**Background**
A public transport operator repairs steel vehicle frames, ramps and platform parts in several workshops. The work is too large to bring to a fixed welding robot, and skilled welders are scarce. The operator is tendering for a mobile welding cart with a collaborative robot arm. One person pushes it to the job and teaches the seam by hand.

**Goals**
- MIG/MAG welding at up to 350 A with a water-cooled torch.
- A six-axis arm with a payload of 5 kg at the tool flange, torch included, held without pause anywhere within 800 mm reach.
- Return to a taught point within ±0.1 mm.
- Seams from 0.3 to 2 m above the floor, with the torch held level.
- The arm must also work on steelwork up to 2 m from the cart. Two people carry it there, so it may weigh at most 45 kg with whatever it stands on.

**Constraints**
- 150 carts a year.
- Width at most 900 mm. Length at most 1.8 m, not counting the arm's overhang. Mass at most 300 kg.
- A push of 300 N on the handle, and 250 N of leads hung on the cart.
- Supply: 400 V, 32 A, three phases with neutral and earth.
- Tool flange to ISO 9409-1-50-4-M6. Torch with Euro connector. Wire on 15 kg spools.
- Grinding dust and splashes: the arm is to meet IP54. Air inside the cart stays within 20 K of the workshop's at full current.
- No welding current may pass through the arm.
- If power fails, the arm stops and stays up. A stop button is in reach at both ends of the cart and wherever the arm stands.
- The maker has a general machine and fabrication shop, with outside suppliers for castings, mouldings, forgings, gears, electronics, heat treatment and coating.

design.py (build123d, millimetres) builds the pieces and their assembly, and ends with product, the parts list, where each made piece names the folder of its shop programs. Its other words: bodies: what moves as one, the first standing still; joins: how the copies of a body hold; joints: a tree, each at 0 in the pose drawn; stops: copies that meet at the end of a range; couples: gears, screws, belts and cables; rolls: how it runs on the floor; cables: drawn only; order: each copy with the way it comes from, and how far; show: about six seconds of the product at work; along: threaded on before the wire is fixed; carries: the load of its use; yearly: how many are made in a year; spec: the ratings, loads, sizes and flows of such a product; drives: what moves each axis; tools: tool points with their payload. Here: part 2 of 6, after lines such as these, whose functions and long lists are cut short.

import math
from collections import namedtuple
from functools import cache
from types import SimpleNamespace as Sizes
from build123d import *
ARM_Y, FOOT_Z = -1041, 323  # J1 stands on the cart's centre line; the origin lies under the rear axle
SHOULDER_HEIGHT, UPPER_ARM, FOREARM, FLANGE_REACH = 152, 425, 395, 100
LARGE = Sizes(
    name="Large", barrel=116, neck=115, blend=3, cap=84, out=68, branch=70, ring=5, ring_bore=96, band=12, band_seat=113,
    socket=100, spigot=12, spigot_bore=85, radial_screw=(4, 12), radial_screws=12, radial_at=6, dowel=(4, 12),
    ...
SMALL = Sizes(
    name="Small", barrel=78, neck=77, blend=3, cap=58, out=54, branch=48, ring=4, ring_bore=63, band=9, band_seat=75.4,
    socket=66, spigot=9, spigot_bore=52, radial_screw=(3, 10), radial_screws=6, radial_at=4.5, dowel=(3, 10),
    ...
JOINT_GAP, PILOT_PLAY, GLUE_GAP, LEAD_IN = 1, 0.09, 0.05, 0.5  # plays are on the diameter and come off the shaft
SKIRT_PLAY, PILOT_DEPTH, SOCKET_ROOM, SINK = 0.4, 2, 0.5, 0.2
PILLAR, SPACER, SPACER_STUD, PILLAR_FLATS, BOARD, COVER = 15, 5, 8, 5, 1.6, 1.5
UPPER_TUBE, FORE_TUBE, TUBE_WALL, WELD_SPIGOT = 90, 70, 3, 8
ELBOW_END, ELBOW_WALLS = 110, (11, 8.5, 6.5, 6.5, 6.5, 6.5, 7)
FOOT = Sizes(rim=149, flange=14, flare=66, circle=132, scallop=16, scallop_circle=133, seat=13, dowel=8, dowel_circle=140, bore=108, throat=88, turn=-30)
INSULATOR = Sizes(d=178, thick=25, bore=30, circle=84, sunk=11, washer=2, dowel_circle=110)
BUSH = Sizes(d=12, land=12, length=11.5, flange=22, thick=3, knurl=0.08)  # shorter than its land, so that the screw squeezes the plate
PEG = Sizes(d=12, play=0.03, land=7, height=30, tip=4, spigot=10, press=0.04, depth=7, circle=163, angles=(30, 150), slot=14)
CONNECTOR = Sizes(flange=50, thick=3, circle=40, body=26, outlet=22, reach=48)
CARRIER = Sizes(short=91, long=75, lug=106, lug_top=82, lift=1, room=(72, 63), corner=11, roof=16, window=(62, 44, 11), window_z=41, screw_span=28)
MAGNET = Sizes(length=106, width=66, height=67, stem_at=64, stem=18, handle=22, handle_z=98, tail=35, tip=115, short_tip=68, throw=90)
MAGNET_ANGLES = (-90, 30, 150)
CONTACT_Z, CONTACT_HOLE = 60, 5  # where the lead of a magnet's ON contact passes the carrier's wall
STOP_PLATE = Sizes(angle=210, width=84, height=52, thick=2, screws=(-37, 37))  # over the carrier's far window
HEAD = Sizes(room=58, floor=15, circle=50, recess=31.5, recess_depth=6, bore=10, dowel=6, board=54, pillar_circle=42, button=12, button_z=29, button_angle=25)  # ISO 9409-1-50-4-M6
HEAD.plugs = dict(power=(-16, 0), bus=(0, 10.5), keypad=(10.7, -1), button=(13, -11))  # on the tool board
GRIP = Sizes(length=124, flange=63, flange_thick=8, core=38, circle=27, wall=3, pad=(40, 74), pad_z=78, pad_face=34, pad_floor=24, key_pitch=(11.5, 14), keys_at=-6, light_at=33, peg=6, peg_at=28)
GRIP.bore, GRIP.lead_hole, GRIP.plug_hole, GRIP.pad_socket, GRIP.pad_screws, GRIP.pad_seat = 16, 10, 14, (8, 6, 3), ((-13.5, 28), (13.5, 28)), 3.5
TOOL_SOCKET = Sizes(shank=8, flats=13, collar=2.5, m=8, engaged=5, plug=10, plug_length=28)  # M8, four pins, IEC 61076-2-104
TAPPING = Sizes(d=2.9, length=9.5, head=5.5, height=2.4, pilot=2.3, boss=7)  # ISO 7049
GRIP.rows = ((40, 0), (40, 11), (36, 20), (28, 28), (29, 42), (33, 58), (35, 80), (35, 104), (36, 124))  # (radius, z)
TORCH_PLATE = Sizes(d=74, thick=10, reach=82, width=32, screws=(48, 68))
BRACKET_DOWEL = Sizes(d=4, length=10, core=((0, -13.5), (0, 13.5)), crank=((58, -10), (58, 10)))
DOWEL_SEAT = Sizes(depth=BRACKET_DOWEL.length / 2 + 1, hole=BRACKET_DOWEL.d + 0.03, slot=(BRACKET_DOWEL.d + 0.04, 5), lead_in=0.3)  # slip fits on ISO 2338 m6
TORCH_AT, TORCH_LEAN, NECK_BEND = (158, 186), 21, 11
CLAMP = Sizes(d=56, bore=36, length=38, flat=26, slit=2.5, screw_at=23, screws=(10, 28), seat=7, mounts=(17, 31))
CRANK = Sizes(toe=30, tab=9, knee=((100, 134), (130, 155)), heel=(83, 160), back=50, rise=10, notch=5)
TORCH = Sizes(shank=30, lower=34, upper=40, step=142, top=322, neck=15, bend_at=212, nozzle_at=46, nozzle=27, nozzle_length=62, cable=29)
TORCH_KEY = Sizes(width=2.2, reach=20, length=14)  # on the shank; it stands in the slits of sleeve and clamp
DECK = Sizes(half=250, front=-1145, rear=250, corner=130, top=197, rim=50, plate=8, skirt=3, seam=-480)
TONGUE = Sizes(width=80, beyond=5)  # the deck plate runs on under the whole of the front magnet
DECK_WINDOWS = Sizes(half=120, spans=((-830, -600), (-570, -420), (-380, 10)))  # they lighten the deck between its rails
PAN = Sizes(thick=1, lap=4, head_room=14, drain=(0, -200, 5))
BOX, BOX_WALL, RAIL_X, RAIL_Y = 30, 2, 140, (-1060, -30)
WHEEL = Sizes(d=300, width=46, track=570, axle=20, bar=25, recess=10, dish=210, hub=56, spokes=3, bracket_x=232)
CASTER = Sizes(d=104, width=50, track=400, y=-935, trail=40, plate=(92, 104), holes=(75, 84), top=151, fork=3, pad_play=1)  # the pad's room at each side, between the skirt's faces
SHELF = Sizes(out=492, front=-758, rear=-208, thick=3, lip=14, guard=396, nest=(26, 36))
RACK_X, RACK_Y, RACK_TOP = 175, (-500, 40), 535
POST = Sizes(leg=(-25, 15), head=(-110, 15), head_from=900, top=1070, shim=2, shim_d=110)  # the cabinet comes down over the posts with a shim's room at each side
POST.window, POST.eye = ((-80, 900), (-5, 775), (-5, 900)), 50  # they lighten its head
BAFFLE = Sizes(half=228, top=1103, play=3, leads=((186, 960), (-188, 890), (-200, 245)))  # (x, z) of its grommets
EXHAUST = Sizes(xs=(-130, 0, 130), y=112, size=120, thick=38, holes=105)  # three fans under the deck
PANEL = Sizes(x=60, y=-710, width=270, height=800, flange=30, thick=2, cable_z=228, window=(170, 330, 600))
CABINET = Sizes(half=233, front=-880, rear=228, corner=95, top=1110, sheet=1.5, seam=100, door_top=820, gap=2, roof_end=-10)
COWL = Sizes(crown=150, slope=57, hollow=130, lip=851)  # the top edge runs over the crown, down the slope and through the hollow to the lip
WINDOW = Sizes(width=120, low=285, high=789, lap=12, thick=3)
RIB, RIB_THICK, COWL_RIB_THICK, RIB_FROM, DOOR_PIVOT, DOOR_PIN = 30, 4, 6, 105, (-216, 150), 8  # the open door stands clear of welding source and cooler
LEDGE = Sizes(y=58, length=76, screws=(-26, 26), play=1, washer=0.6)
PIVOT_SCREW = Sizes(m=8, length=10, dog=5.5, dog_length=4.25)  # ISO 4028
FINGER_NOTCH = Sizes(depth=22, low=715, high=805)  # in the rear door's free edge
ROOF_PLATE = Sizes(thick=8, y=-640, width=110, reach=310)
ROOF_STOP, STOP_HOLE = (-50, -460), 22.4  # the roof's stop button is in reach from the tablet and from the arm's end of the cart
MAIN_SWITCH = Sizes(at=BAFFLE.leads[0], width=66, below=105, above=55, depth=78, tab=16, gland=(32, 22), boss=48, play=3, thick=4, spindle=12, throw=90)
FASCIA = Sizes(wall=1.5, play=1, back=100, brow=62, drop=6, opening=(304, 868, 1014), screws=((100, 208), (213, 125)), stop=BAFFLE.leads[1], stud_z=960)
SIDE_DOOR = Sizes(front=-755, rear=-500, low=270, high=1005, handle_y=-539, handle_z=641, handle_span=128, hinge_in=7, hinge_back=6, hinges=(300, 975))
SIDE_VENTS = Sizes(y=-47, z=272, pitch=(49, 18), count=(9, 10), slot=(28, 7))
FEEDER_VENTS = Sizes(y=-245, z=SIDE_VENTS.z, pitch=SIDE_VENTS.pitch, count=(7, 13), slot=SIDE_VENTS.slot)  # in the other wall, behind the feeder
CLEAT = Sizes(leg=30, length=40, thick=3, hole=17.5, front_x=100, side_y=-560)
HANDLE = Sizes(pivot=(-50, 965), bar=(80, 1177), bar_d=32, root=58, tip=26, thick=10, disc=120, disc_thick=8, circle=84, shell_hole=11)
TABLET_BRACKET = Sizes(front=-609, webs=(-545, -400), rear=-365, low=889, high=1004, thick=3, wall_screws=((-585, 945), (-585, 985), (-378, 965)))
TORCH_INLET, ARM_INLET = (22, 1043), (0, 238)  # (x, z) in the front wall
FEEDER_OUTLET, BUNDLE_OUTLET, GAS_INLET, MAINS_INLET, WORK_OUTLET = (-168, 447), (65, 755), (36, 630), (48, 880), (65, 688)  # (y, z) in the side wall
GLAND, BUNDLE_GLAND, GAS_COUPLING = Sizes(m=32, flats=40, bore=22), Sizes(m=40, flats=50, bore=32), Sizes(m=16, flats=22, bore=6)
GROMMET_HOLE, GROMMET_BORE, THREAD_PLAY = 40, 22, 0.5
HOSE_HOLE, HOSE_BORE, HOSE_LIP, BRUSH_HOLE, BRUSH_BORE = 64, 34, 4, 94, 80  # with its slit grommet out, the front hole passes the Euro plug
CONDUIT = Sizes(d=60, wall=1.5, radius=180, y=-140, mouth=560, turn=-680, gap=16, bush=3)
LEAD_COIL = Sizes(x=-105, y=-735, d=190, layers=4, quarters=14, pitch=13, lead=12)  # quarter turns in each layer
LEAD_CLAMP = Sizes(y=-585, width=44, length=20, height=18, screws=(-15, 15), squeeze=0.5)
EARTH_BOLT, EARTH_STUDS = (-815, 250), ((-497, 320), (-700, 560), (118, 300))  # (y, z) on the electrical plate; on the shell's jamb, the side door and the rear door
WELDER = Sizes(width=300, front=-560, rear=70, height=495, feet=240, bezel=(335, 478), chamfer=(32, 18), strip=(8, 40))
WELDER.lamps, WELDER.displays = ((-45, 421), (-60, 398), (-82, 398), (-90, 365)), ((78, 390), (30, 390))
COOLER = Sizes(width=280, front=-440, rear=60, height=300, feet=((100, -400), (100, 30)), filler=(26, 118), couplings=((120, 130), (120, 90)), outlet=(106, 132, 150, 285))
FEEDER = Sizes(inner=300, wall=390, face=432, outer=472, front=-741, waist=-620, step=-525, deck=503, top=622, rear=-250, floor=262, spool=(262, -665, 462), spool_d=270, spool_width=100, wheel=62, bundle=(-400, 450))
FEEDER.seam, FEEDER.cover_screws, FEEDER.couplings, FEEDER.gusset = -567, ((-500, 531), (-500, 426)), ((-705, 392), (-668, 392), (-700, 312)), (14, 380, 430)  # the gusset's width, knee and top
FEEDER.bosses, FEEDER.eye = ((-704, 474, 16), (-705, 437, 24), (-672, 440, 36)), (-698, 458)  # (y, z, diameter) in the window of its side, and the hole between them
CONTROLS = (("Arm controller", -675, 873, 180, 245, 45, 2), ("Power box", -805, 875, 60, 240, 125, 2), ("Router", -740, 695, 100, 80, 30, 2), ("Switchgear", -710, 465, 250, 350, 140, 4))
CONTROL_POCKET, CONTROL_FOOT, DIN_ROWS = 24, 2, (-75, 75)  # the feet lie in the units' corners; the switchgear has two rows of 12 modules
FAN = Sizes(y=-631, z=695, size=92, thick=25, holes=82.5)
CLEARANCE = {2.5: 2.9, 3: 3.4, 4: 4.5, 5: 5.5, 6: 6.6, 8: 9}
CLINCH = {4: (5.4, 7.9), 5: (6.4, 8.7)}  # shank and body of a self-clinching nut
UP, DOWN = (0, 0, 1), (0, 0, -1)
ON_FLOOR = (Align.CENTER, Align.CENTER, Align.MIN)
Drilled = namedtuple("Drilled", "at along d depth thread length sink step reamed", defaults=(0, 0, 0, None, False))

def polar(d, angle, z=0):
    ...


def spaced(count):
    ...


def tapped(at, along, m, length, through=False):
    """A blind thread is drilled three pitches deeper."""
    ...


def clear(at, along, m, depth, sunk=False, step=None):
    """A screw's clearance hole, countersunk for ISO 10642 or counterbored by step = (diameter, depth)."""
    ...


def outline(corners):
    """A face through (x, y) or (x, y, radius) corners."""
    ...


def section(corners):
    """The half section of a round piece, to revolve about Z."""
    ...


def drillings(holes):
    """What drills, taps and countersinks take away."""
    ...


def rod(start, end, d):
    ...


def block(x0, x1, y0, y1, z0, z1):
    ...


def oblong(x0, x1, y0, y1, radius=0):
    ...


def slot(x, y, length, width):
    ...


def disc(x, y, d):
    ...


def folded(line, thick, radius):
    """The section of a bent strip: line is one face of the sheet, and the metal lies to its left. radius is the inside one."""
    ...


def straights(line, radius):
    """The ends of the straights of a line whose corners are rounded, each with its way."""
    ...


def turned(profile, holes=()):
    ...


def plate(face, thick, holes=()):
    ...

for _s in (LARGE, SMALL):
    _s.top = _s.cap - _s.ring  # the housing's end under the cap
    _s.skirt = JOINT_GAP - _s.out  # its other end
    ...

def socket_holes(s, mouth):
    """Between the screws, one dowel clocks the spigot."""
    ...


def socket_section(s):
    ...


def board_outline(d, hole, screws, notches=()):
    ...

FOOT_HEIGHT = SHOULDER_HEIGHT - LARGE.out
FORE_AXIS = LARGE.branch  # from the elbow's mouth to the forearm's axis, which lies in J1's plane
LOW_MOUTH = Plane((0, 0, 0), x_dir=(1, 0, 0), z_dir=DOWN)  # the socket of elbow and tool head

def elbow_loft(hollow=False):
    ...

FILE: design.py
def make_elbow():
    s, stub, skin, room = LARGE, FORE_TUBE - 2 * TUBE_WALL - 0.2, elbow_loft(), elbow_loft(True)
    with BuildPart() as elbow:
        add(skin)
        Cylinder(s.band_seat / 2, s.band, align=ON_FLOOR)
        add(rod((ELBOW_END, 0, FORE_AXIS), (ELBOW_END + WELD_SPIGOT, 0, FORE_AXIS), stub))
        add(room, mode=Mode.SUBTRACT)
        add(rod((ELBOW_END, 0, FORE_AXIS), (ELBOW_END + WELD_SPIGOT, 0, FORE_AXIS), FORE_TUBE - 2 * ELBOW_WALLS[-1]), mode=Mode.SUBTRACT)
        revolve(LOW_MOUTH * socket_section(s), Axis.Z, mode=Mode.SUBTRACT)
        add(drillings(socket_holes(s, LOW_MOUTH)), mode=Mode.SUBTRACT)
    return elbow.part


# ================================================================ foot and magnetic base
FOOT_MOUTH = Plane.XY.offset(FOOT_HEIGHT)
FOOT_PROFILE = [
    (FOOT.bore / 2, 0, LEAD_IN), (FOOT.rim / 2, 0, LEAD_IN), (FOOT.rim / 2, FOOT.flange), (LARGE.barrel / 2, FOOT.flare), (LARGE.barrel / 2, FOOT_HEIGHT - LARGE.band),
    (LARGE.band_seat / 2, FOOT_HEIGHT - LARGE.band), (LARGE.band_seat / 2, FOOT_HEIGHT), (LARGE.socket / 2, FOOT_HEIGHT, LEAD_IN),
    (LARGE.socket / 2, FOOT_HEIGHT - LARGE.spigot - SOCKET_ROOM), (FOOT.throat / 2, FOOT_HEIGHT - LARGE.spigot - SOCKET_ROOM), (FOOT.throat / 2, FOOT.flare - 10), (FOOT.bore / 2, FOOT.seat),
]
FOOT_BOLTS = [clear(polar(FOOT.circle, a, FOOT.seat), DOWN, 8, FOOT.seat + 0.5) for a in spaced(4)]  # 4 x M8 on PCD 132
FOOT_DOWELS = [polar(FOOT.dowel_circle, a) for a in (0, 180)]


def make_foot():
    with BuildPart() as foot:
        revolve(section(FOOT_PROFILE), Axis.Z)
        with BuildSketch(Plane.XY.offset(FOOT.seat)):
            with PolarLocations(FOOT.scallop_circle / 2 + 10, 4, start_angle=45):
                SlotCenterToCenter(20, FOOT.scallop)
        extrude(amount=FOOT_HEIGHT, mode=Mode.SUBTRACT)
        with BuildSketch():
            with PolarLocations(FOOT.dowel_circle / 2 + 5, 2):
                SlotCenterToCenter(10, FOOT.dowel + 0.1)
        extrude(amount=FOOT.flange, mode=Mode.SUBTRACT)
        add(drillings(FOOT_BOLTS + socket_holes(LARGE, FOOT_MOUTH)), mode=Mode.SUBTRACT)
    return foot.part


INSULATOR_PROFILE = [(INSULATOR.bore / 2, 0), (INSULATOR.d / 2, 0, 1), (INSULATOR.d / 2, INSULATOR.thick, 1), (INSULATOR.bore / 2, INSULATOR.thick)]
INSULATOR_BOLTS = [clear(polar(INSULATOR.circle, a, INSULATOR.thick), DOWN, 8, INSULATOR.thick + 0.5, step=(25, INSULATOR.sunk)) for a in range(0, 360, 60)]
INSULATOR_BUSHES = [Drilled(polar(FOOT.circle, a), UP, BUSH.d, INSULATOR.thick + 0.5, step=(25, INSULATOR.thick - BUSH.land)) for a in spaced(4)]
INSULATOR_DOWELS = [Drilled((x, y, INSULATOR.thick), DOWN, FOOT.dowel, 12) for x, y, z in FOOT_DOWELS]
CARRIER_DOWEL_ANGLES = (90, 270)
INSULATOR_KEYS = [Drilled(polar(INSULATOR.dowel_circle, a), UP, FOOT.dowel, 12) for a in CARRIER_DOWEL_ANGLES]  # two dowels hand J1's torque on to the carrier


def make_insulating_plate():
    """Keeps the welding current out of the arm: no screw or dowel reaches from the foot to the carrier."""
    return turned(INSULATOR_PROFILE, INSULATOR_BOLTS + INSULATOR_BUSHES + INSULATOR_DOWELS + INSULATOR_KEYS)


def make_foot_bush():
    """Bought; pressed in from below, so that the foot's screw pulls its flange against the plate"""
    k, knurl = BUSH, (BUSH.d + BUSH.knurl) / 2
    return turned([(4, -k.length), (knurl, -k.length, LEAD_IN), (knurl, 0), (k.flange / 2, 0), (k.flange / 2, k.thick), (4, k.thick)])


def make_foot_dowel():
    """Bought; the ridges of its lower half bite into the plate."""
    r, ridge = FOOT.dowel / 2, (FOOT.dowel + BUSH.knurl) / 2
    return turned([(0, -11), (ridge, -11, 0.8), (ridge, -1), (r, 0), (r, 13, 0.8), (0, 13)])


CARRIER_TOP = FOOT_Z - INSULATOR.thick - DECK.top


def carrier_plan(short, long, lug=0, corner=0):
    """A hexagon with its short sides toward the magnets, and a lug over each of them."""
    half = (long - short / 2) / math.sin(math.radians(60))
    side = [(short, -half, CARRIER.corner), (lug, -half, 0), (lug, half, 0), (short, half, CARRIER.corner)] if lug else [(short, -half, corner), (short, half, corner)]
    return outline([(*tuple(Vector(x, y).rotate(Axis.Z, a))[:2], r) for a in MAGNET_ANGLES for x, y, r in side])


def around(angle, *point):
    return tuple(Vector(*point).rotate(Axis.Z, angle))


CARRIER_BOLTS = [tapped(polar(INSULATOR.circle, a + FOOT.turn, CARRIER_TOP), DOWN, 8, CARRIER.roof, through=True) for a in range(0, 360, 60)]
CONNECTOR_BOLTS = [tapped(polar(CONNECTOR.circle, a, CARRIER_TOP - CARRIER.roof), UP, 4, 9) for a in (0, 180)]
MAGNET_BOLTS = [clear(around(a, CARRIER.room[0], y * CARRIER.screw_span / 2, CARRIER.window_z), around(a, 1, 0, 0), 8, CARRIER.short - CARRIER.room[0] + 0.5) for a in MAGNET_ANGLES for y in (-1, 1)]
PEG_SPOTS = [polar(PEG.circle, a) for a in PEG.angles]
STOP_PLATE_ON = Rot(0, 0, STOP_PLATE.angle) * Plane.YZ.offset(CARRIER.long).location * Pos(0, CARRIER.window_z)
CARRIER_HOLES = [
    *CARRIER_BOLTS, *CONNECTOR_BOLTS, *MAGNET_BOLTS, Drilled((*PEG_SPOTS[0][:2], CARRIER.lift), UP, PEG.d, PEG.height, reamed=True),
    *[Drilled(polar(INSULATOR.dowel_circle, a + FOOT.turn, CARRIER_TOP), DOWN, FOOT.dowel, CARRIER.roof + 0.5, reamed=True) for a in CARRIER_DOWEL_ANGLES],
    *[Drilled(around(a, CARRIER.short, 0, CONTACT_Z), around(a, -1, 0, 0), CONTACT_HOLE, CARRIER.short - CARRIER.room[0] + 0.5) for a in MAGNET_ANGLES],
    *[tapped(around(STOP_PLATE.angle, CARRIER.long, y, CARRIER.window_z), around(STOP_PLATE.angle, -1, 0, 0), 4, 7.5) for y in STOP_PLATE.screws],
]


def peg_slot():
    """One peg locates the base in a hole. The other only clocks it, in this slot along their line"""
    return slot(*PEG_SPOTS[1][:2], PEG.slot, PEG.d)


def make_magnet_carrier():
    k, (width, height, corner) = CARRIER, CARRIER.window
    slope = Plane.XZ.offset(-60) * outline([(k.lug_top - 1, CARRIER_TOP + 1), (k.lug + 1, CARRIER_TOP + 1), (k.lug + 1, CARRIER_TOP - 1 - k.lug + k.lug_top)])
    window = Plane.YZ.offset(-k.long - 1) * oblong(-width / 2, width / 2, k.window_z - height / 2, k.window_z + height / 2, corner)
    with BuildPart() as carrier:
        extrude(Pos(0, 0, k.lift) * carrier_plan(k.short, k.long), MAGNET.height - k.lift, dir=UP)
        extrude(Pos(0, 0, MAGNET.height) * carrier_plan(k.short, k.long, k.lug), CARRIER_TOP - MAGNET.height, dir=UP)
        extrude(carrier_plan(*k.room, corner=k.corner), CARRIER_TOP - k.roof, dir=UP, mode=Mode.SUBTRACT)
        for a in MAGNET_ANGLES:
            extrude(slope.rotate(Axis.Z, a), 120, dir=around(a, 0, -1, 0), mode=Mode.SUBTRACT)
            extrude(window.rotate(Axis.Z, a), k.long - k.room[1] + 3, dir=around(a, 1, 0, 0), mode=Mode.SUBTRACT)
        add(rod((0, 0, 0), (0, 0, CARRIER_TOP), INSULATOR.bore), mode=Mode.SUBTRACT)
        extrude(peg_slot(), k.lift + PEG.height, dir=UP, mode=Mode.SUBTRACT)
        add(drillings(CARRIER_HOLES), mode=Mode.SUBTRACT)
    return carrier.part


PEG_PROFILE = [
    (0, -PEG.depth), ((PEG.spigot + PEG.press) / 2, -PEG.depth, LEAD_IN), ((PEG.spigot + PEG.press) / 2, 0), ((PEG.d - PEG.play) / 2, 0),
    ((PEG.d - PEG.play) / 2, PEG.land), (PEG.tip / 2, PEG.height), (0, PEG.height),
]


def make_base_peg():
    """Two stand on the deck and two on the roof: they let the carrier on one way only, and take J1's peak and braking torque"""
    return turned(PEG_PROFILE)


def make_stop_plate():
    """Carries the stop button that goes wherever the arm goes"""
    k = STOP_PLATE
    return plate(oblong(-k.width / 2, k.width / 2, -k.height / 2, k.height / 2, 4) - [disc(0, 0, STOP_HOLE), *[disc(x, 0, CLEARANCE[4]) for x in k.screws]], k.thick)


MAGNET_HOLES = [Drilled((0, y * CARRIER.screw_span / 2, CARRIER.window_z), (1, 0, 0), 8, 18) for y in (-1, 1)]


def make_magnet():
    """Bought. A quarter-round pocket stops the lever at on and off."""
    k = MAGNET
    with BuildPart() as magnet:
        add(block(0, k.length, -k.width / 2, k.width / 2, 0, k.height))
        chamfer(magnet.edges().filter_by(Axis.Z).group_by(Axis.X)[-1], 2)
        add([block(0, k.length, y * k.width / 2 - 0.6, y * k.width / 2 + 0.6, 11, 12.5) for y in (-1, 1)], mode=Mode.SUBTRACT)  # the pole shoe's seam
        add(rod((k.stem_at, 0, k.height - 25), (k.stem_at, 0, k.height), k.stem + 0.1), mode=Mode.SUBTRACT)
        add(rod((k.stem_at, 0, k.height - 20.1), (k.stem_at, 0, k.height - 11.9), 27) & block(k.stem_at - 2, k.length, -2, 20, 0, k.height), mode=Mode.SUBTRACT)
        add(drillings(MAGNET_HOLES), mode=Mode.SUBTRACT)
    return magnet.part


def lever(tip):
    k = MAGNET
    with BuildPart() as piece:
        add(rod((0, -k.tail, k.handle_z), (0, tip, k.handle_z), k.handle))
        fillet(piece.edges().filter_by(GeomType.CIRCLE), 6)
        add([rod((0, 0, k.height - 25), (0, 0, k.handle_z), k.stem), block(-2, 2, 0, 13, k.height - 20, k.height - 12)])
    return piece.part


def make_magnet_lever():
    return lever(MAGNET.tip)


def make_short_magnet_lever():
    """Swings clear of the cabinet."""
    return lever(MAGNET.short_tip)


# ================================================================ tool head, grip and torch
HEAD_LENGTH = FLANGE_REACH - SMALL.out
HEAD_FLOOR = HEAD_LENGTH - HEAD.floor
HEAD_PROFILE = [
    (SMALL.socket / 2, 0, LEAD_IN), (SMALL.band_seat / 2, 0), (SMALL.band_seat / 2, SMALL.band), (SMALL.barrel / 2, SMALL.band), (SMALL.barrel / 2, HEAD_LENGTH, LEAD_IN),
    (HEAD.recess / 2, HEAD_LENGTH, LEAD_IN), (HEAD.recess / 2, HEAD_LENGTH - HEAD.recess_depth), (HEAD.bore / 2, HEAD_LENGTH - HEAD.recess_depth), (HEAD.bore / 2, HEAD_FLOOR),
    (HEAD.room / 2, HEAD_FLOOR), (HEAD.room / 2, SMALL.spigot + SOCKET_ROOM), (SMALL.socket / 2, SMALL.spigot + SOCKET_ROOM),
]
HEAD_BOLTS = [tapped(polar(HEAD.circle, a, HEAD_LENGTH), DOWN, 6, 9.5) for a in spaced(4)]  # ISO 9409-1-50-4-M6
HEAD_DOWEL = Drilled(polar(HEAD.circle, 180, HEAD_LENGTH), DOWN, HEAD.dowel, 7, reamed=True)
HEAD_PILLARS = [tapped(polar(HEAD.pillar_circle, a, HEAD_FLOOR), UP, 3, SPACER_STUD + 1) for a in (0, 120, 240)]
HEAD_BUTTON = Drilled(polar(SMALL.barrel, HEAD.button_angle, HEAD.button_z), polar(-2, HEAD.button_angle), HEAD.button, 7.5)
HEAD_HOLES = [*socket_holes(SMALL, LOW_MOUTH), *HEAD_BOLTS, HEAD_DOWEL, *HEAD_PILLARS, HEAD_BUTTON]


def make_tool_head():
    return turned(HEAD_PROFILE, HEAD_HOLES)


def tool_board_outline():
    """Its sockets face the joint; the drag button's leads come up through the notch."""
    return board_outline(HEAD.board, HEAD.bore, [hole.at[:2] for hole in HEAD_PILLARS], [(-HEAD.button_angle, 6, 4)])


def make_tool_board():
    return plate(tool_board_outline(), BOARD)


def make_drag_button():
    """Bought; held down, it lets the hand guide the arm."""
    r = (HEAD.button - GLUE_GAP) / 2
    return turned([(0, -7), (r, -7), (r, 0.8, 0.5), (r - 1.5, 0.8), (r - 1.5, 0), (r - 2, 0), (r - 2, 1), (0, 1)])


def make_tool_socket():
    """Bought; screwed into the flange's recess, it seals the head, and its pigtail plugs into the tool board"""
    k = TOOL_SOCKET
    with BuildPart() as socket:
        with BuildSketch():
            RegularPolygon(k.flats / 2, 6, major_radius=False)
        extrude(amount=k.collar)
        add(rod((0, 0, -k.shank), (0, 0, HEAD.recess_depth), HEAD.bore))
        add(rod((0, 0, HEAD.recess_depth - k.engaged - 1), (0, 0, HEAD.recess_depth), k.m), mode=Mode.SUBTRACT)
    return socket.part


def make_tool_plug():
    """Bought; core and shell slide over it, and the other end of its lead plugs into the keypad's back"""
    k = TOOL_SOCKET
    return turned([(0, -k.engaged), (k.m / 2, -k.engaged, LEAD_IN), (k.m / 2, 0), (k.plug / 2, 0), (k.plug / 2, k.plug_length, 2), (0, k.plug_length)])


CORE_PROFILE = [
    (GRIP.bore / 2, -4), ((HEAD.recess - PILOT_PLAY) / 2, -4, LEAD_IN), ((HEAD.recess - PILOT_PLAY) / 2, 0), (GRIP.flange / 2, 0), (GRIP.flange / 2, GRIP.flange_thick, LEAD_IN),
    (GRIP.core / 2, GRIP.flange_thick), (GRIP.core / 2, GRIP.length, LEAD_IN), (GRIP.bore / 2, GRIP.length),
]


def dowel_holes(spots, z, along):
    return [Drilled((x, y, z), along, BRACKET_DOWEL.d, DOWEL_SEAT.depth, reamed=True) for x, y in spots]


def locating_hole(spots, z):
    """The first of two pressed dowels locates the next piece in this hole"""
    k = DOWEL_SEAT
    return Drilled((*spots[0], z), UP, k.hole, k.depth, sink=k.hole + 2 * k.lead_in, reamed=True)


def clocking_slot(spots, z, wider=0):
    """The second only clocks it, in this slot along their line"""
    return Pos(0, 0, z) * slot(*spots[1], *[size + 2 * wider for size in DOWEL_SEAT.slot])


def dowel_seats(spots, z):
    """What hole and slot take away, with their lead-ins."""
    k = DOWEL_SEAT
    with BuildPart(mode=Mode.PRIVATE) as seats:
        extrude(clocking_slot(spots, z), k.depth, dir=UP)
        extrude(clocking_slot(spots, z, k.lead_in), k.lead_in, dir=UP, taper=45)
        add(drillings([locating_hole(spots, z)]))
    return seats.solids()


CORE_BOLTS = [clear(polar(HEAD.circle, a, 0), UP, 6, GRIP.flange_thick + 0.5) for a in spaced(4)]
CORE_HOLES = [
    *CORE_BOLTS, Drilled(polar(HEAD.circle, 180, 0), UP, HEAD.dowel + 0.1, GRIP.flange_thick + 0.5),
    *[tapped(polar(GRIP.circle, a, GRIP.length), DOWN, 5, 12) for a in spaced(4)], Drilled((GRIP.core / 2, 0, GRIP.pad_z), (-1, 0, 0), GRIP.lead_hole, GRIP.core / 2 - 4),
    *dowel_holes(BRACKET_DOWEL.core, GRIP.length, DOWN),
]


def make_grip_core():
    return turned(CORE_PROFILE, CORE_HOLES)


def make_grip_shell():
    k, (width, height) = GRIP, GRIP.pad
    pad = lambda x, rim: Plane.YZ.offset(x) * oblong(-width / 2 - rim, width / 2 + rim, k.pad_z - height / 2 - rim, k.pad_z + height / 2 + rim, 5 + rim)
    with BuildPart() as shell:
        with BuildSketch(Plane.XZ):
            with BuildLine():
                Spline(*k.rows)
                Spline(*[(r - k.wall - 0.5, min(max(z, k.wall), k.length - k.wall)) for r, z in k.rows])
                Polyline(k.rows[0], (k.flange / 2 + 0.2, 0), (k.flange / 2 + 0.2, k.wall), (k.rows[0][0] - k.wall - 0.5, k.wall))
                Polyline(k.rows[-1], (k.core / 2 + 0.2, k.length), (k.core / 2 + 0.2, k.length - k.wall), (k.rows[-1][0] - k.wall - 0.5, k.length - k.wall))
            make_face()
        revolve(axis=Axis.Z)
        extrude(pad(k.pad_floor - k.wall, k.wall), k.pad_face - k.pad_floor + k.wall, dir=(1, 0, 0))
        extrude(pad(k.pad_face, k.wall + 4), 10, dir=(1, 0, 0), mode=Mode.SUBTRACT)
        extrude(pad(k.pad_floor, 0), 20, dir=(1, 0, 0), mode=Mode.SUBTRACT)
        add(rod((0, 0, k.pad_z), (k.pad_face, 0, k.pad_z), k.plug_hole), mode=Mode.SUBTRACT)
        for d, mode in ((TAPPING.boss, Mode.ADD), (TAPPING.pilot, Mode.SUBTRACT)):  # the keypad's screws
            add([rod((k.pad_floor + k.pad_seat - TAPPING.length - 1, y, k.pad_z - z), (k.pad_floor, y, k.pad_z - z), d) for y, z in k.pad_screws], mode=mode)
        add([rod((0, y, k.length - 1), (0, y, k.length + 5), k.peg) for y in (-k.peg_at, k.peg_at)])  # these keep it from turning
    return shell.part


KEYPAD_THICK = GRIP.pad_face - GRIP.pad_floor
KEYPAD_HOLES = [clear((x, y, KEYPAD_THICK), DOWN, 3, KEYPAD_THICK + 0.5, step=(TAPPING.head + 0.5, KEYPAD_THICK - GRIP.pad_seat)) for x, y in GRIP.pad_screws]


def make_keypad():
    with BuildPart() as keypad:
        extrude(oblong(0.3 - GRIP.pad[0] / 2, GRIP.pad[0] / 2 - 0.3, 0.3 - GRIP.pad[1] / 2, GRIP.pad[1] / 2 - 0.3, 5), KEYPAD_THICK, dir=UP)
        Box(*GRIP.pad_socket, align=(Align.CENTER, Align.CENTER, Align.MAX))
        add(drillings(KEYPAD_HOLES), mode=Mode.SUBTRACT)
    return keypad.part


def make_key():
    return plate(oblong(-3.5, 3.5, -3.5, 3.5, 2), 2.5)


def make_wide_key():
    return plate(oblong(-9, 9, -4.5, 4.5, 2), 2.5)


def make_status_light():
    return plate(slot(0, 0, 14, 3), 0.6)


PLATE_BOLTS = [clear(polar(GRIP.circle, a, TORCH_PLATE.thick), DOWN, 5, TORCH_PLATE.thick + 0.5, sunk=True) for a in spaced(4)]
PLATE_HOLES = PLATE_BOLTS + [tapped((x, 0, TORCH_PLATE.thick), DOWN, 6, TORCH_PLATE.thick, through=True) for x in TORCH_PLATE.screws]
PLATE_HOLES += [Drilled((0, y, 0), UP, GRIP.peg + 0.5, 6) for y in (-GRIP.peg_at, GRIP.peg_at)]
PLATE_HOLES += dowel_holes(BRACKET_DOWEL.crank, TORCH_PLATE.thick, DOWN)


def torch_plate_outline():
    k = TORCH_PLATE
    return (disc(0, 0, k.d) + oblong(0, k.reach, -k.width / 2, k.width / 2, 3)).face()


def make_torch_plate():
    with BuildPart() as torch_plate:
        extrude(torch_plate_outline(), TORCH_PLATE.thick, dir=UP)
        add(drillings(PLATE_HOLES), mode=Mode.SUBTRACT)
        add(dowel_seats(BRACKET_DOWEL.core, 0), mode=Mode.SUBTRACT)
    return torch_plate.part


TORCH_FRAME = Location((TORCH_AT[0], 0, TORCH_AT[1]), (0, -TORCH_LEAN, 0))  # on the clamp's top, z toward the nozzle
CRANK_TOP = GRIP.length + TORCH_PLATE.thick


def by_torch(x, z):
    return tuple((TORCH_FRAME * Pos(x, 0, z)).position)


CRANK_SIDE = [
    (CRANK.toe, CRANK_TOP), (*CRANK.knee[0], 12), (*CRANK.knee[1], 12), by_torch(-CLAMP.flat, -CRANK.rise)[::2], by_torch(-CLAMP.flat, CLAMP.length)[::2],
    (*by_torch(-CRANK.back, CLAMP.length)[::2], 2), (*by_torch(-CRANK.back, CRANK.notch)[::2], 5.5), (*CRANK.heel, 6), (CRANK.heel[0], CRANK_TOP + CRANK.tab, 5.5), (CRANK.toe, CRANK_TOP + CRANK.tab),
]
CRANK_BOLTS = [clear((x, 0, CRANK_TOP + CRANK.tab), DOWN, 6, CRANK.tab + 0.5, sunk=True) for x in TORCH_PLATE.screws]
CLAMP_BOLTS = [clear(by_torch(-CRANK.back, z), tuple(Vector(1, 0, 0).rotate(Axis.Y, -TORCH_LEAN)), 5, CRANK.back - CLAMP.flat + 0.5, sunk=True) for z in CLAMP.mounts]
CRANK_HOLES = CRANK_BOLTS + CLAMP_BOLTS


def make_torch_crank():
    with BuildPart() as crank:
        extrude(Plane.XZ * outline(CRANK_SIDE), TORCH_PLATE.width / 2, both=True)
        add(drillings(CRANK_HOLES), mode=Mode.SUBTRACT)
        add(dowel_seats(BRACKET_DOWEL.crank, CRANK_TOP), mode=Mode.SUBTRACT)
    return crank.part


CLAMP_PROFILE = [(CLAMP.bore / 2, 0, LEAD_IN), (CLAMP.d / 2, 0, 1), (CLAMP.d / 2, CLAMP.length, 1), (CLAMP.bore / 2, CLAMP.length)]
PINCH_SCREWS = [clear((CLAMP.screw_at, CLAMP.seat, z), (0, -1, 0), 4, CLAMP.seat - CLAMP.slit / 2 + 0.2) for z in CLAMP.screws]
CLAMP_HOLES = [
    *PINCH_SCREWS, *[tapped((CLAMP.screw_at, -CLAMP.slit / 2, z), (0, -1, 0), 4, 18, through=True) for z in CLAMP.screws],
    *[tapped((-CLAMP.flat, 0, z), (1, 0, 0), 5, CLAMP.flat - CLAMP.bore / 2, through=True) for z in CLAMP.mounts],
]
PINCH_SEAT = 8


def make_torch_clamp():
    k = CLAMP
    with BuildPart() as clamp:
        revolve(section(CLAMP_PROFILE), Axis.Z)
        add([block(-k.d, -k.flat, -k.d, k.d, 0, k.length), block(0, k.d, -k.slit / 2, k.slit / 2, 0, k.length)], mode=Mode.SUBTRACT)
        extrude([Plane.XZ.offset(-k.seat) * slot(k.screw_at + 5, z, PINCH_SEAT + 10, PINCH_SEAT) for z in k.screws], k.d, dir=(0, 1, 0), mode=Mode.SUBTRACT)
        add(drillings(CLAMP_HOLES), mode=Mode.SUBTRACT)
    return clamp.part


SLEEVE_RIM = 2
SLEEVE_PROFILE = [(TORCH.shank / 2, -SLEEVE_RIM, 0.3), (CLAMP.bore / 2 + 2, -SLEEVE_RIM), (CLAMP.bore / 2 + 2, 0), (CLAMP.bore / 2 - 0.01, 0), (CLAMP.bore / 2 - 0.01, CLAMP.length, LEAD_IN), (TORCH.shank / 2, CLAMP.length)]


def make_torch_sleeve():
    """Slit, and insulates the torch from the arm."""
    with BuildPart() as sleeve:
        revolve(section(SLEEVE_PROFILE), Axis.Z)
        add(block(0, CLAMP.d, -CLAMP.slit / 2, CLAMP.slit / 2, -SLEEVE_RIM, CLAMP.length), mode=Mode.SUBTRACT)
    return sleeve.part


def make_torch_body():
    k, shank, key = TORCH, TORCH.shank / 2 - 0.01, TORCH_KEY
    with BuildPart() as body:
        revolve(section([
            (0, -k.top), (k.upper / 2, -k.top, 1.5), (k.upper / 2, -k.step - 12), (k.upper / 2 + 2, -k.step - 10), (k.upper / 2 + 2, -k.step + 4), (k.lower / 2, -k.step + 12),
            (k.lower / 2, -SLEEVE_RIM), (shank, -SLEEVE_RIM), (shank, CLAMP.length, 1), (6, CLAMP.length), (6, CLAMP.length - 14), (0, CLAMP.length - 14),
        ]), Axis.Z)
        add(block(shank - 1, key.reach, -key.width / 2, key.width / 2, 0, key.length))
    return body.part


NOZZLE_FRAME = Location((0, 0, TORCH.bend_at), (0, -NECK_BEND, 0)) * Pos(0, 0, TORCH.nozzle_at)


def make_torch_neck():
    with BuildPart() as neck:
        with BuildLine():
            FilletPolyline((0, 0, CLAMP.length), (0, 0, TORCH.bend_at), NOZZLE_FRAME.position, radius=200)
        with BuildSketch(Plane.XY.offset(CLAMP.length)):
            Circle(TORCH.neck / 2)
        sweep()
        add(rod((0, 0, CLAMP.length - 12), (0, 0, CLAMP.length), 12))
    return neck.part


def make_nozzle():
    r, end = TORCH.nozzle / 2, TORCH.nozzle_length
    return turned([(0, 0), (r, 0, 2), (r, 14), (r - 0.8, 15), (r, 16), (r, end - 18), (r - 3.5, end), (r - 5, end), (r - 3, end - 20), (3, end - 20), (3, end - 4), (1.5, end - 1), (0, end - 1)])


# ================================================================ chassis, welded
UNDER_DECK = DECK.top - DECK.plate
AXLE_Z = WHEEL.d / 2
INSIDE = CABINET.half - CABINET.sheet
POST_FACE = INSIDE - POST.shim
DOOR_LOW = DECK.top + 1.6  # on a nylon washer
CATCH = Sizes(length=28, width=44, thick=14, x=207, screw_at=17, screws=(-14, 14))  # at the end of the door's rib, beside the cooler's way out

DOOR_STOP = (DOOR_PIVOT[0] + 36, DOOR_PIVOT[1] + DOOR_PIN / 2 - (INSIDE - RIB + DOOR_PIVOT[0]))  # meets the rib at 90 degrees
CLEAT_SPOTS = [(x * CLEAT.front_x, CABINET.front + CABINET.sheet, 90) for x in (-1, 1)] + [(x * INSIDE, CLEAT.side_y if x > 0 else CLEAT.side_y + 110, 90 + 90 * x) for x in (-1, 1)]  # (x, y, the way it points)
CLEAT_BOLTS = [clear(tuple(Vector(x, y) + Vector(polar(2 * CLEAT.hole, a))), UP, 5, DECK.plate + 0.5) for x, y, a in CLEAT_SPOTS]
COOLER_BOLTS = [clear((side * x, y, 0), UP, 6, DECK.plate + 0.5) for x, y in COOLER.feet for side in (-1, 1)]
EXHAUST_SCREWS = [(x + side * EXHAUST.holes / 2, EXHAUST.y + side * EXHAUST.holes / 2) for x in EXHAUST.xs for side in (1, -1)]
LEAD_CLAMP_SCREWS = [(LEAD_COIL.x + LEAD_COIL.d / 2 + x, LEAD_CLAMP.y) for x in LEAD_CLAMP.screws]
DECK_HOLES = [
    *CLEAT_BOLTS, *COOLER_BOLTS, tapped((*DOOR_PIVOT, 0), UP, PIVOT_SCREW.m, DECK.plate, through=True), Drilled((*DOOR_STOP, 0), UP, DOOR_PIN, DECK.plate + 0.5, reamed=True),
    *[tapped((CATCH.x + x, RIB_FROM - CATCH.screw_at, 0), UP, 5, DECK.plate, through=True) for x in CATCH.screws],
    *[Drilled((x, ARM_Y + y, 0), UP, PEG.spigot, DECK.plate + 0.5, reamed=True) for x, y, z in PEG_SPOTS],
    *[tapped((x, y, 0), UP, 4, DECK.plate, through=True) for x, y in EXHAUST_SCREWS + LEAD_CLAMP_SCREWS],
]


def plan(half, front, rear, corner, inset=0):
    return oblong(inset - half, half - inset, front + inset, rear - inset, corner - inset)


def deck_plan(inset):
    return plan(DECK.half, DECK.front, DECK.rear, DECK.corner, inset)


def deck_outline():
    windows = [oblong(-DECK_WINDOWS.half, DECK_WINDOWS.half, *span, 20) for span in DECK_WINDOWS.spans]
    tongue = oblong(-TONGUE.width / 2, TONGUE.width / 2, ARM_Y - CARRIER.short - MAGNET.length - TONGUE.beyond, ARM_Y, 6)
    return (deck_plan(DECK.skirt) + tongue).face() - [*windows, *[disc(x, EXHAUST.y, EXHAUST.size - 6) for x in EXHAUST.xs]]


def make_deck_plate():
    return plate(deck_outline(), DECK.plate, DECK_HOLES)


def floor_pan_outline():
    k, half, spans = PAN, DECK_WINDOWS.half + PAN.lap, DECK_WINDOWS.spans
    return oblong(-half, half, spans[0][0] - k.lap, spans[-1][1] + k.lap, 10) - [disc(*k.drain), *[disc(*hole.at[:2], k.head_room) for hole in COOLER_BOLTS[:2]]]


def make_floor_pan():
    """Welded under the deck's windows: neither the fans' warm air nor the floor's dust comes in from below"""
    return plate(floor_pan_outline(), PAN.thick)


def wrap_line(half, end, seam):
    """From the seam, round the two corners at that end, and back."""
    way = 1 if end > seam else -1
    return [(way * half, seam), (way * half, end), (-way * half, end), (-way * half, seam)]


def wrap(half, end, seam, corner, thick):
    return folded(wrap_line(half, end, seam), thick, corner - thick)


def tongue_notch():
    return oblong(-TONGUE.width / 2 - 0.3, TONGUE.width / 2 + 0.3, DECK.rim - DECK.plate, DECK.rim + 1)


def make_nose_skirt():
    with BuildPart() as skirt:
        extrude(wrap(DECK.half, DECK.front, DECK.seam, DECK.corner, DECK.skirt), DECK.rim, dir=UP)
        extrude(Plane.XZ.offset(-DECK.front) * tongue_notch(), 2 * DECK.skirt, both=True, mode=Mode.SUBTRACT)
    return skirt.part


AXLE_NOTCH = (WHEEL.bar + 4, AXLE_Z - (DECK.top - DECK.rim))  # its width, and the height of its centre


def axle_notch():
    return slot(0, AXLE_NOTCH[1] - 20, AXLE_NOTCH[0], AXLE_NOTCH[0] + 40)


def make_tail_skirt():
    with BuildPart() as skirt:
        extrude(wrap(DECK.half, DECK.rear, DECK.seam, DECK.corner, DECK.skirt), DECK.rim, dir=UP)
        extrude(Plane.YZ * axle_notch(), DECK.half, both=True, mode=Mode.SUBTRACT)
    return skirt.part


def box_tube(length, holes=()):
    with BuildPart() as tube:
        with BuildSketch():
            RectangleRounded(BOX, BOX, BOX_WALL + 1)
            RectangleRounded(BOX - 2 * BOX_WALL, BOX - 2 * BOX_WALL, 1, mode=Mode.SUBTRACT)
        extrude(amount=length)
        if holes:
            add(drillings(holes), mode=Mode.SUBTRACT)
    return tube.part


# the square tubes
DECK_RAIL, RACK_LEG, RACK_RAIL = RAIL_Y[1] - RAIL_Y[0], RACK_TOP - BOX - DECK.top, 2 * RACK_X + BOX
RACK_STRINGER, CROSS_TUBE = RACK_Y[1] - RACK_Y[0] - BOX, 2 * (POST_FACE - DECK.plate)
WELDER_BOLTS = [clear((0, -BOX / 2, (RACK_RAIL + side * WELDER.feet) / 2), (0, 1, 0), 6, BOX + 0.5) for side in (-1, 1)]
RACK_RAIL_HOLES = WELDER_BOLTS + [Drilled(hole.at, hole.along, 14, BOX_WALL + 0.5) for hole in WELDER_BOLTS]  # the screws' heads bear inside the top wall
TUBE_VENT = [Drilled((0, -BOX / 2, 60), (0, 1, 0), 4, BOX_WALL + 0.5)]


def make_tube_cap():
    """A soft plug for the open end of a box tube"""
    with BuildPart() as cap:
        with BuildSketch():
            RectangleRounded(BOX, BOX, BOX_WALL + 1)
        extrude(amount=3)
        with BuildSketch():
            RectangleRounded(BOX - 2 * BOX_WALL + 0.6, BOX - 2 * BOX_WALL + 0.6, 1.5)
        extrude(amount=-12)
    return cap.part


def make_deck_rail():
    return box_tube(DECK_RAIL)


def make_rack_leg():
    return box_tube(RACK_LEG, TUBE_VENT)


def make_rack_rail():
    return box_tube(RACK_RAIL, RACK_RAIL_HOLES)


def make_rack_stringer():
    """The welding source slides in and out on two of these."""
    return box_tube(RACK_STRINGER, TUBE_VENT)


def make_cross_tube():
    return box_tube(CROSS_TUBE, TUBE_VENT)


CASTER_SPOTS = [(x * CASTER.holes[0] / 2, y * CASTER.holes[1] / 2) for x in (-1, 1) for y in (-1, 1)]
PAD_HOLES = [tapped((side * CASTER.track / 2 + x, y, 0), UP, 8, DECK.plate, through=True) for side in (1, -1) for x, y in CASTER_SPOTS]


def caster_pad_outline():
    half = DECK.half - DECK.skirt - CASTER.pad_play
    return oblong(-half, half, -55, 55, 2) - oblong(BOX / 2 + 5 - RAIL_X, RAIL_X - BOX / 2 - 5, -35, 35, 10)


def make_caster_pad():
    return plate(caster_pad_outline(), DECK.plate, PAD_HOLES)


def make_axle_bracket():
    rise = UNDER_DECK - AXLE_Z
    return plate(outline([(-50, rise), (-25, -22, 15), (25, -22, 15), (50, rise)]) - disc(0, 0, WHEEL.bar + 0.4), DECK.plate)


AXLE_SHOULDER = (WHEEL.track - WHEEL.width) / 2 - 0.2
AXLE_END = (WHEEL.track + WHEEL.width) / 2 - WHEEL.recess + 0.2
AXLE_PROFILE = [(0, -AXLE_END), (WHEEL.axle / 2 - 0.025, -AXLE_END, 1), (WHEEL.axle / 2 - 0.025, -AXLE_SHOULDER), (WHEEL.bar / 2, -AXLE_SHOULDER)]
AXLE_PROFILE += [(r, -z, *edge) for r, z, *edge in AXLE_PROFILE[::-1]]
AXLE_HOLES = [tapped((0, 0, side * AXLE_END), (0, 0, -side), 8, 18) for side in (1, -1)]


def make_axle():
    return turned(AXLE_PROFILE, AXLE_HOLES)


SHELF_WIDTH = SHELF.out - SHELF.thick - DECK.half
SHELF_LINE = [(SHELF.rear, -SHELF.lip), (SHELF.rear, 0), (SHELF.front, 0), (SHELF.front, -SHELF.lip)]


FEEDER_WHEELS = [(x, y) for y in (FEEDER.front + 35, FEEDER.rear - 50) for x in (FEEDER.inner + 15, FEEDER.outer - 15)]
FEEDER_AXLE = DECK.top + math.sqrt(FEEDER.wheel**2 - SHELF.nest[1] ** 2) / 2


def shelf_nests():
    """The feeder's wheels sink into these, so that it can't roll off the cart"""
    width, length = SHELF.nest
    return [oblong(y - length / 2, y + length / 2, x - DECK.half - width / 2, x - DECK.half + width / 2, 2) for x, y in FEEDER_WHEELS]


def make_feeder_shelf():
    with BuildPart() as shelf:
        extrude(folded(SHELF_LINE, SHELF.thick, SHELF.thick), SHELF_WIDTH, dir=UP)
        extrude([Plane.XZ * nest for nest in shelf_nests()], SHELF.thick + 1, both=True, mode=Mode.SUBTRACT)
    return shelf.part


def make_shelf_guard():
    k, low = SHELF, DECK.top - SHELF.lip
    return plate(outline([(k.front, low), (k.rear, low), (k.rear, low + 62, 60), (k.rear - 95, k.guard, 35), (k.front, k.guard, 30)]), k.thick)


HANDLE_SPOTS = [polar(HANDLE.circle, a)[:2] for a in (90, 210, 330)]
POST_HOLES = [tapped((HANDLE.pivot[0] + x, HANDLE.pivot[1] + y, 0), UP, 8, DECK.plate, through=True) for x, y in HANDLE_SPOTS]


def post_outline():
    k = POST
    edge = outline([(k.leg[0], DECK.top), (k.leg[1], DECK.top), (k.head[1], k.top, 5), (k.head[0], k.top, 5), (k.head[0], k.head_from, 10), (k.leg[0], k.head_from - 140, 40)])
    return edge - [outline([(*corner, 8) for corner in k.window]), disc(*HANDLE.pivot, k.eye)]


def make_side_post():
    """Takes the handle's and the hanger's screws through the shell"""
    return plate(post_outline(), DECK.plate, POST_HOLES)


def make_post_shim():
    """Slid in between post and shell once the cabinet is down"""
    return plate(disc(0, 0, POST.shim_d) - [disc(x, y, HANDLE.shell_hole) for x, y in HANDLE_SPOTS], POST.shim)


SWITCH_SCREWS = [(MAIN_SWITCH.at[0], MAIN_SWITCH.at[1] + z) for z in (MAIN_SWITCH.above + MAIN_SWITCH.tab / 2, -MAIN_SWITCH.below - MAIN_SWITCH.tab / 2)]


def make_baffle():
    """Stands round welding source and cooler, so that their hot air stays in the rear room, over the exhaust fans"""
    k = BAFFLE
    cooler, welder, rack, lintel = COOLER.width / 2 + k.play, WELDER.width / 2 + k.play, RACK_TOP - k.play, RACK_TOP + WELDER.height + k.play
    side = [(k.half, k.top, 5), (k.half, DECK.top), (cooler, DECK.top), (cooler, rack), (welder, rack, 2), (welder, lintel, 10)]
    holes = [*[disc(x, z, GROMMET_HOLE) for x, z in k.leads], *[disc(x, z, CLINCH[4][0]) for x, z in SWITCH_SCREWS]]
    return plate(outline(side + [(-x, *rest) for x, *rest in side[::-1]]) - holes, CABINET.sheet)


def control_screws(width, height, feet):
    return [(u * (CONTROL_POCKET - width) / 2, v * (height - CONTROL_POCKET) / 2) for u, v in ((1, 1), (-1, -1), (1, -1), (-1, 1))[:feet]]


FAN_SCREWS = [(-FAN.holes / 2, FAN.holes / 2), (FAN.holes / 2, -FAN.holes / 2)]
CONTROL_SPOTS = [(y + u, z + v) for name, y, z, w, h, d, feet in CONTROLS for u, v in control_screws(w, h, feet)]
FAN_SPOTS = [(FAN.y + u, FAN.z + v) for u, v in FAN_SCREWS]
PANEL_HOLES = [(y, z, CLINCH[4][0]) for y, z in CONTROL_SPOTS + FAN_SPOTS] + [(FAN.y, FAN.z, FAN.size - 22), (PANEL.y, PANEL.cable_z, GROMMET_HOLE), (*EARTH_BOLT, CLEARANCE[6])]
PANEL_LINE = [(PANEL.flange, PANEL.width / 2), (0, PANEL.width / 2), (0, -PANEL.width / 2), (PANEL.flange, -PANEL.width / 2)]


def panel_window():
    """Behind the switchgear, as (y, z) from the middle of the plate's foot."""
    width, low, high = PANEL.window
    return oblong(-width / 2, width / 2, low - DECK.top, high - DECK.top, 20)


def make_electrical_plate():
    """Its units are screwed on from the side door, into clinch nuts"""
    k = PANEL
    with BuildPart() as panel:
        extrude(folded(PANEL_LINE, k.thick, k.thick), k.height, dir=UP)
        add([rod((-1, y - k.y, z - DECK.top), (k.thick + 1, y - k.y, z - DECK.top), d) for y, z, d in PANEL_HOLES], mode=Mode.SUBTRACT)
        extrude(Plane.YZ * panel_window(), k.thick, dir=(1, 0, 0), mode=Mode.SUBTRACT)
    return panel.part


# ================================================================ cabinet; its sheets stand at their own height above the floor
CORNER_X, CORNER_Y = CABINET.half - CABINET.corner, CABINET.rear - CABINET.corner
CORNER_RUN = (CABINET.corner - CABINET.sheet / 2) * math.pi / 2


def cabinet_plan(inset):
    return plan(CABINET.half, CABINET.front, CABINET.rear, CABINET.corner, inset)


def cowl_edge():
    """The top edge, unrolled from the axle's plane rearward: the end of the crown, and the start and end of the hollow."""
    sin, cos = math.sin(math.radians(COWL.slope)), math.cos(math.radians(COWL.slope))
    crown, foot = (COWL.crown * sin, CABINET.top - COWL.crown * (1 - cos)), COWL.lip + COWL.hollow * (1 - cos)
    hollow = (crown[0] + (crown[1] - foot) * cos / sin, foot)
    return crown, hollow, (hollow[0] + COWL.hollow * sin, COWL.lip)


def cowl_height(run):
    crown, hollow, lip = cowl_edge()
    if run <= crown[0]:
        return CABINET.top - COWL.crown + math.sqrt(COWL.crown**2 - max(run, 0) ** 2)
    if run <= hollow[0]:
        return crown[1] - (run - crown[0]) * math.tan(math.radians(COWL.slope))
    return COWL.lip + COWL.hollow - math.sqrt(COWL.hollow**2 - max(lip[0] - run, 0) ** 2)


@cache
def above_cowl():
    """What lies over the cowl's edge, square to the sheet all the way round."""
    half, cuts = CORNER_Y + CORNER_RUN + CORNER_X, []
    for k in range(65):
        run = CABINET.seam - 15 + k * (half - CABINET.seam + 15) / 32
        side, run = (1, run) if k <= 32 else (-1, 2 * half - run)
        turn = min(max(run - CORNER_Y, 0) / CORNER_RUN, 1) * math.pi / 2
        x, y = CORNER_X - max(run - CORNER_Y - CORNER_RUN, 0), min(run, CORNER_Y)
        ends = [(side * (x + r * math.cos(turn)), y + r * math.sin(turn)) for r in (CABINET.corner - 8, CABINET.corner + 3)]
        cuts.append(Wire.make_polygon([(*ends[0], cowl_height(run)), (*ends[1], cowl_height(run)), (*ends[1], CABINET.top + 10), (*ends[0], CABINET.top + 10)]))
    return Solid.make_loft(cuts)


def vent_slots(k, z):
    return [slot(k.y - i * k.pitch[0], z + j * k.pitch[1], *k.slot) for i in range(k.count[0]) for j in range(k.count[1])]


def shell_cutouts():
    """In the +x wall and the -x wall as (y, z), and in the front wall as (x, z)."""
    door, gap = SIDE_DOOR, CABINET.gap
    handle = [disc(HANDLE.pivot[0] + y, HANDLE.pivot[1] + z, HANDLE.shell_hole) for y, z in HANDLE_SPOTS]
    feeder_side = [
        *handle, *vent_slots(FEEDER_VENTS, FEEDER_VENTS.z), disc(*FEEDER_OUTLET, BRUSH_HOLE), *[disc(*at, CLINCH[5][0]) for at in TABLET_BRACKET.wall_screws],
        *[disc(*at, k.m + THREAD_PLAY) for at, k in ((MAINS_INLET, GLAND), (WORK_OUTLET, GLAND), (BUNDLE_OUTLET, BUNDLE_GLAND), (GAS_INLET, GAS_COUPLING))],
    ]
    door_side = [*handle, *vent_slots(SIDE_VENTS, SIDE_VENTS.z), oblong(door.front - gap, door.rear + gap, door.low - gap, door.high + gap, 2 + gap)]
    return feeder_side, door_side, [disc(*TORCH_INLET, HOSE_HOLE), disc(*ARM_INLET, GROMMET_HOLE)]


def crown_cutout():
    crown = CABINET.top - COWL.crown
    return (oblong(0, COWL.crown, crown + 50, CABINET.top + 10) - disc(0, crown, 2 * COWL.crown)).face()


def make_cabinet_shell():
    k, (feeder_side, door_side, front), crown = CABINET, shell_cutouts(), crown_cutout()
    with BuildPart() as shell:
        extrude(Pos(0, 0, DECK.top) * wrap(k.half, k.front, k.seam, k.corner, k.sheet), k.top - DECK.top, dir=UP)
        extrude(Plane.YZ * crown, k.half + 1, both=True, mode=Mode.SUBTRACT)
        for wall, cutouts in ((Plane.YZ.offset(k.half), feeder_side), (Plane.YZ.offset(-k.half), door_side), (Plane.XZ.offset(-k.front), front)):
            extrude([wall * face for face in cutouts], 3, both=True, mode=Mode.SUBTRACT)
    return shell.part


COWL_LOW = CABINET.door_top + CABINET.gap


def make_cowl():
    """With its rib and the fascia it comes off rearward after four screws, and the welding source then slides out."""
    k, cut = CABINET, above_cowl()
    with BuildPart() as cowl:
        extrude(Pos(0, 0, COWL_LOW) * wrap(k.half, k.rear, k.seam, k.corner, k.sheet), k.top - COWL_LOW, dir=UP)
        add(cut, mode=Mode.SUBTRACT)
    return cowl.part


ROOF_PEGS = [(x, ROOF_PLATE.y + y) for x, y, z in PEG_SPOTS]
ROOF_PLATE_HOLES = [Drilled((x, y, 0), UP, PEG.spigot, ROOF_PLATE.thick + 0.5, reamed=True) for x, y in ROOF_PEGS]
UNDER_ROOF = CABINET.top - CABINET.sheet


def make_roof():
    holes = [disc(*ROOF_STOP, STOP_HOLE), *[disc(x, y, PEG.d + 1) for x, y in ROOF_PEGS]]
    return plate((cabinet_plan(CABINET.sheet) & oblong(-DECK.half, DECK.half, DECK.front, CABINET.roof_end)).face() - holes, CABINET.sheet)


def roof_plate_outline():
    k = ROOF_PLATE
    with BuildSketch() as arms:
        with Locations((0, k.y)), PolarLocations(0, 3, start_angle=MAGNET_ANGLES[0]):
            Rectangle(k.reach, k.width, align=(Align.MIN, Align.CENTER))
        fillet(arms.vertices().sort_by_distance((0, k.y, 0))[:3], 30)
        add(cabinet_plan(CABINET.sheet), mode=Mode.INTERSECT)
    return arms.sketch.face()


def make_roof_plate():
    """Under the roof, where the arm's base is set for high work: an arm as thick as the deck lies under each magnet and is welded to a wall"""
    return plate(roof_plate_outline(), ROOF_PLATE.thick, ROOF_PLATE_HOLES)


# The conduit rises along the feeder's wall, runs forward over the welding source, and ends behind the front wall's grommet.
HOSE_INLET = Vector(TORCH_INLET[0], CABINET.front, TORCH_INLET[1])
CONDUIT_X, CONDUIT_TURN = INSIDE - CONDUIT.d / 2, Vector(HOSE_INLET.X, CONDUIT.turn, UNDER_ROOF - ROOF_PLATE.thick - CONDUIT.d / 2)
CONDUIT_LINE = [(CONDUIT_X, CONDUIT.y, CONDUIT.mouth), (CONDUIT_X, CONDUIT.y, CONDUIT_TURN.Z), CONDUIT_TURN, HOSE_INLET + (CONDUIT_TURN - HOSE_INLET).normalized() * CONDUIT.gap]
CONDUIT_RUN = straights(CONDUIT_LINE, CONDUIT.radius)


def make_hose_conduit():
    """Welded to wall and roof plate, it carries the torch's hose through the cabinet, apart from the mains, and passes its Euro plug"""
    k = CONDUIT
    with BuildPart() as conduit:
        with BuildLine():
            for n, ((start, way), (end, _)) in enumerate(zip(CONDUIT_RUN, CONDUIT_RUN[1:])):
                TangentArc(start, end, tangent=way) if n % 2 else Line(start, end)
        with BuildSketch(Plane(CONDUIT_LINE[0])):
            Circle(k.d / 2)
            Circle(k.d / 2 - k.wall, mode=Mode.SUBTRACT)
        sweep()
    return conduit.part


def rib_outline(start=RIB_FROM):
    return wrap(INSIDE, CABINET.rear - CABINET.sheet, start, CABINET.corner - CABINET.sheet, RIB)


def cowl_rib_outline():
    """Its two tails reach into the shell and lie on the ledges."""
    return rib_outline(LEDGE.y - LEDGE.length / 2) - [oblong(side * INSIDE - LEDGE.play, side * INSIDE + LEDGE.play, 0, CABINET.seam) for side in (1, -1)]


FASCIA_SPOTS = [(side * x, y) for x, y in FASCIA.screws for side in (-1, 1)]
DOOR_RIB_HOLES = [Drilled((*DOOR_PIVOT, 0), UP, PIVOT_SCREW.dog + 0.2, RIB_THICK + 0.5)]
COWL_RIB_HOLES = [
    tapped((x, y, 0), UP, m, COWL_RIB_THICK, through=True)
    for m, spots in ((PIVOT_SCREW.m, [DOOR_PIVOT]), (4, FASCIA_SPOTS), (5, [(side * (INSIDE - CLEAT.hole), LEDGE.y + y) for side in (1, -1) for y in LEDGE.screws])) for x, y in spots
]


def make_door_rib():
    return plate(rib_outline(), RIB_THICK, DOOR_RIB_HOLES)


def make_cowl_rib():
    return plate(cowl_rib_outline(), COWL_RIB_THICK, COWL_RIB_HOLES)


def window_outline(lap=0):
    return slot(0, (WINDOW.low + WINDOW.high) / 2, WINDOW.width + 2 * lap, WINDOW.high - WINDOW.low + 2 * lap)


def finger_notch():
    k, edge = FINGER_NOTCH, CABINET.seam + CABINET.gap
    return oblong(edge - k.depth, edge + k.depth, k.low, k.high, 15)


def make_rear_door():
    k = CABINET
    with BuildPart() as door:
        extrude(Pos(0, 0, DOOR_LOW) * wrap(k.half, k.rear, k.seam + k.gap, k.corner, k.sheet), k.door_top - DOOR_LOW, dir=UP)
        extrude(Plane.XZ.offset(-k.rear) * window_outline(), 3, both=True, mode=Mode.SUBTRACT)
        extrude(Plane.YZ.offset(k.half) * finger_notch(), 3, both=True, mode=Mode.SUBTRACT)
    return door.part


def make_window():
    return plate(window_outline(WINDOW.lap), WINDOW.thick)


# The dark fascia is welded from three sheets: the panel round the welder's controls, the hood over it, and the lining of the cowl.
FASCIA_FLOOR, FASCIA_INSET, CROWN_Z = COWL_LOW + COWL_RIB_THICK, CABINET.sheet + FASCIA.play, CABINET.top - COWL.crown
HOOD_RADIUS, HOOD_FRONT = COWL.crown - FASCIA.play - FASCIA.wall, CABINET.roof_end + FASCIA.play
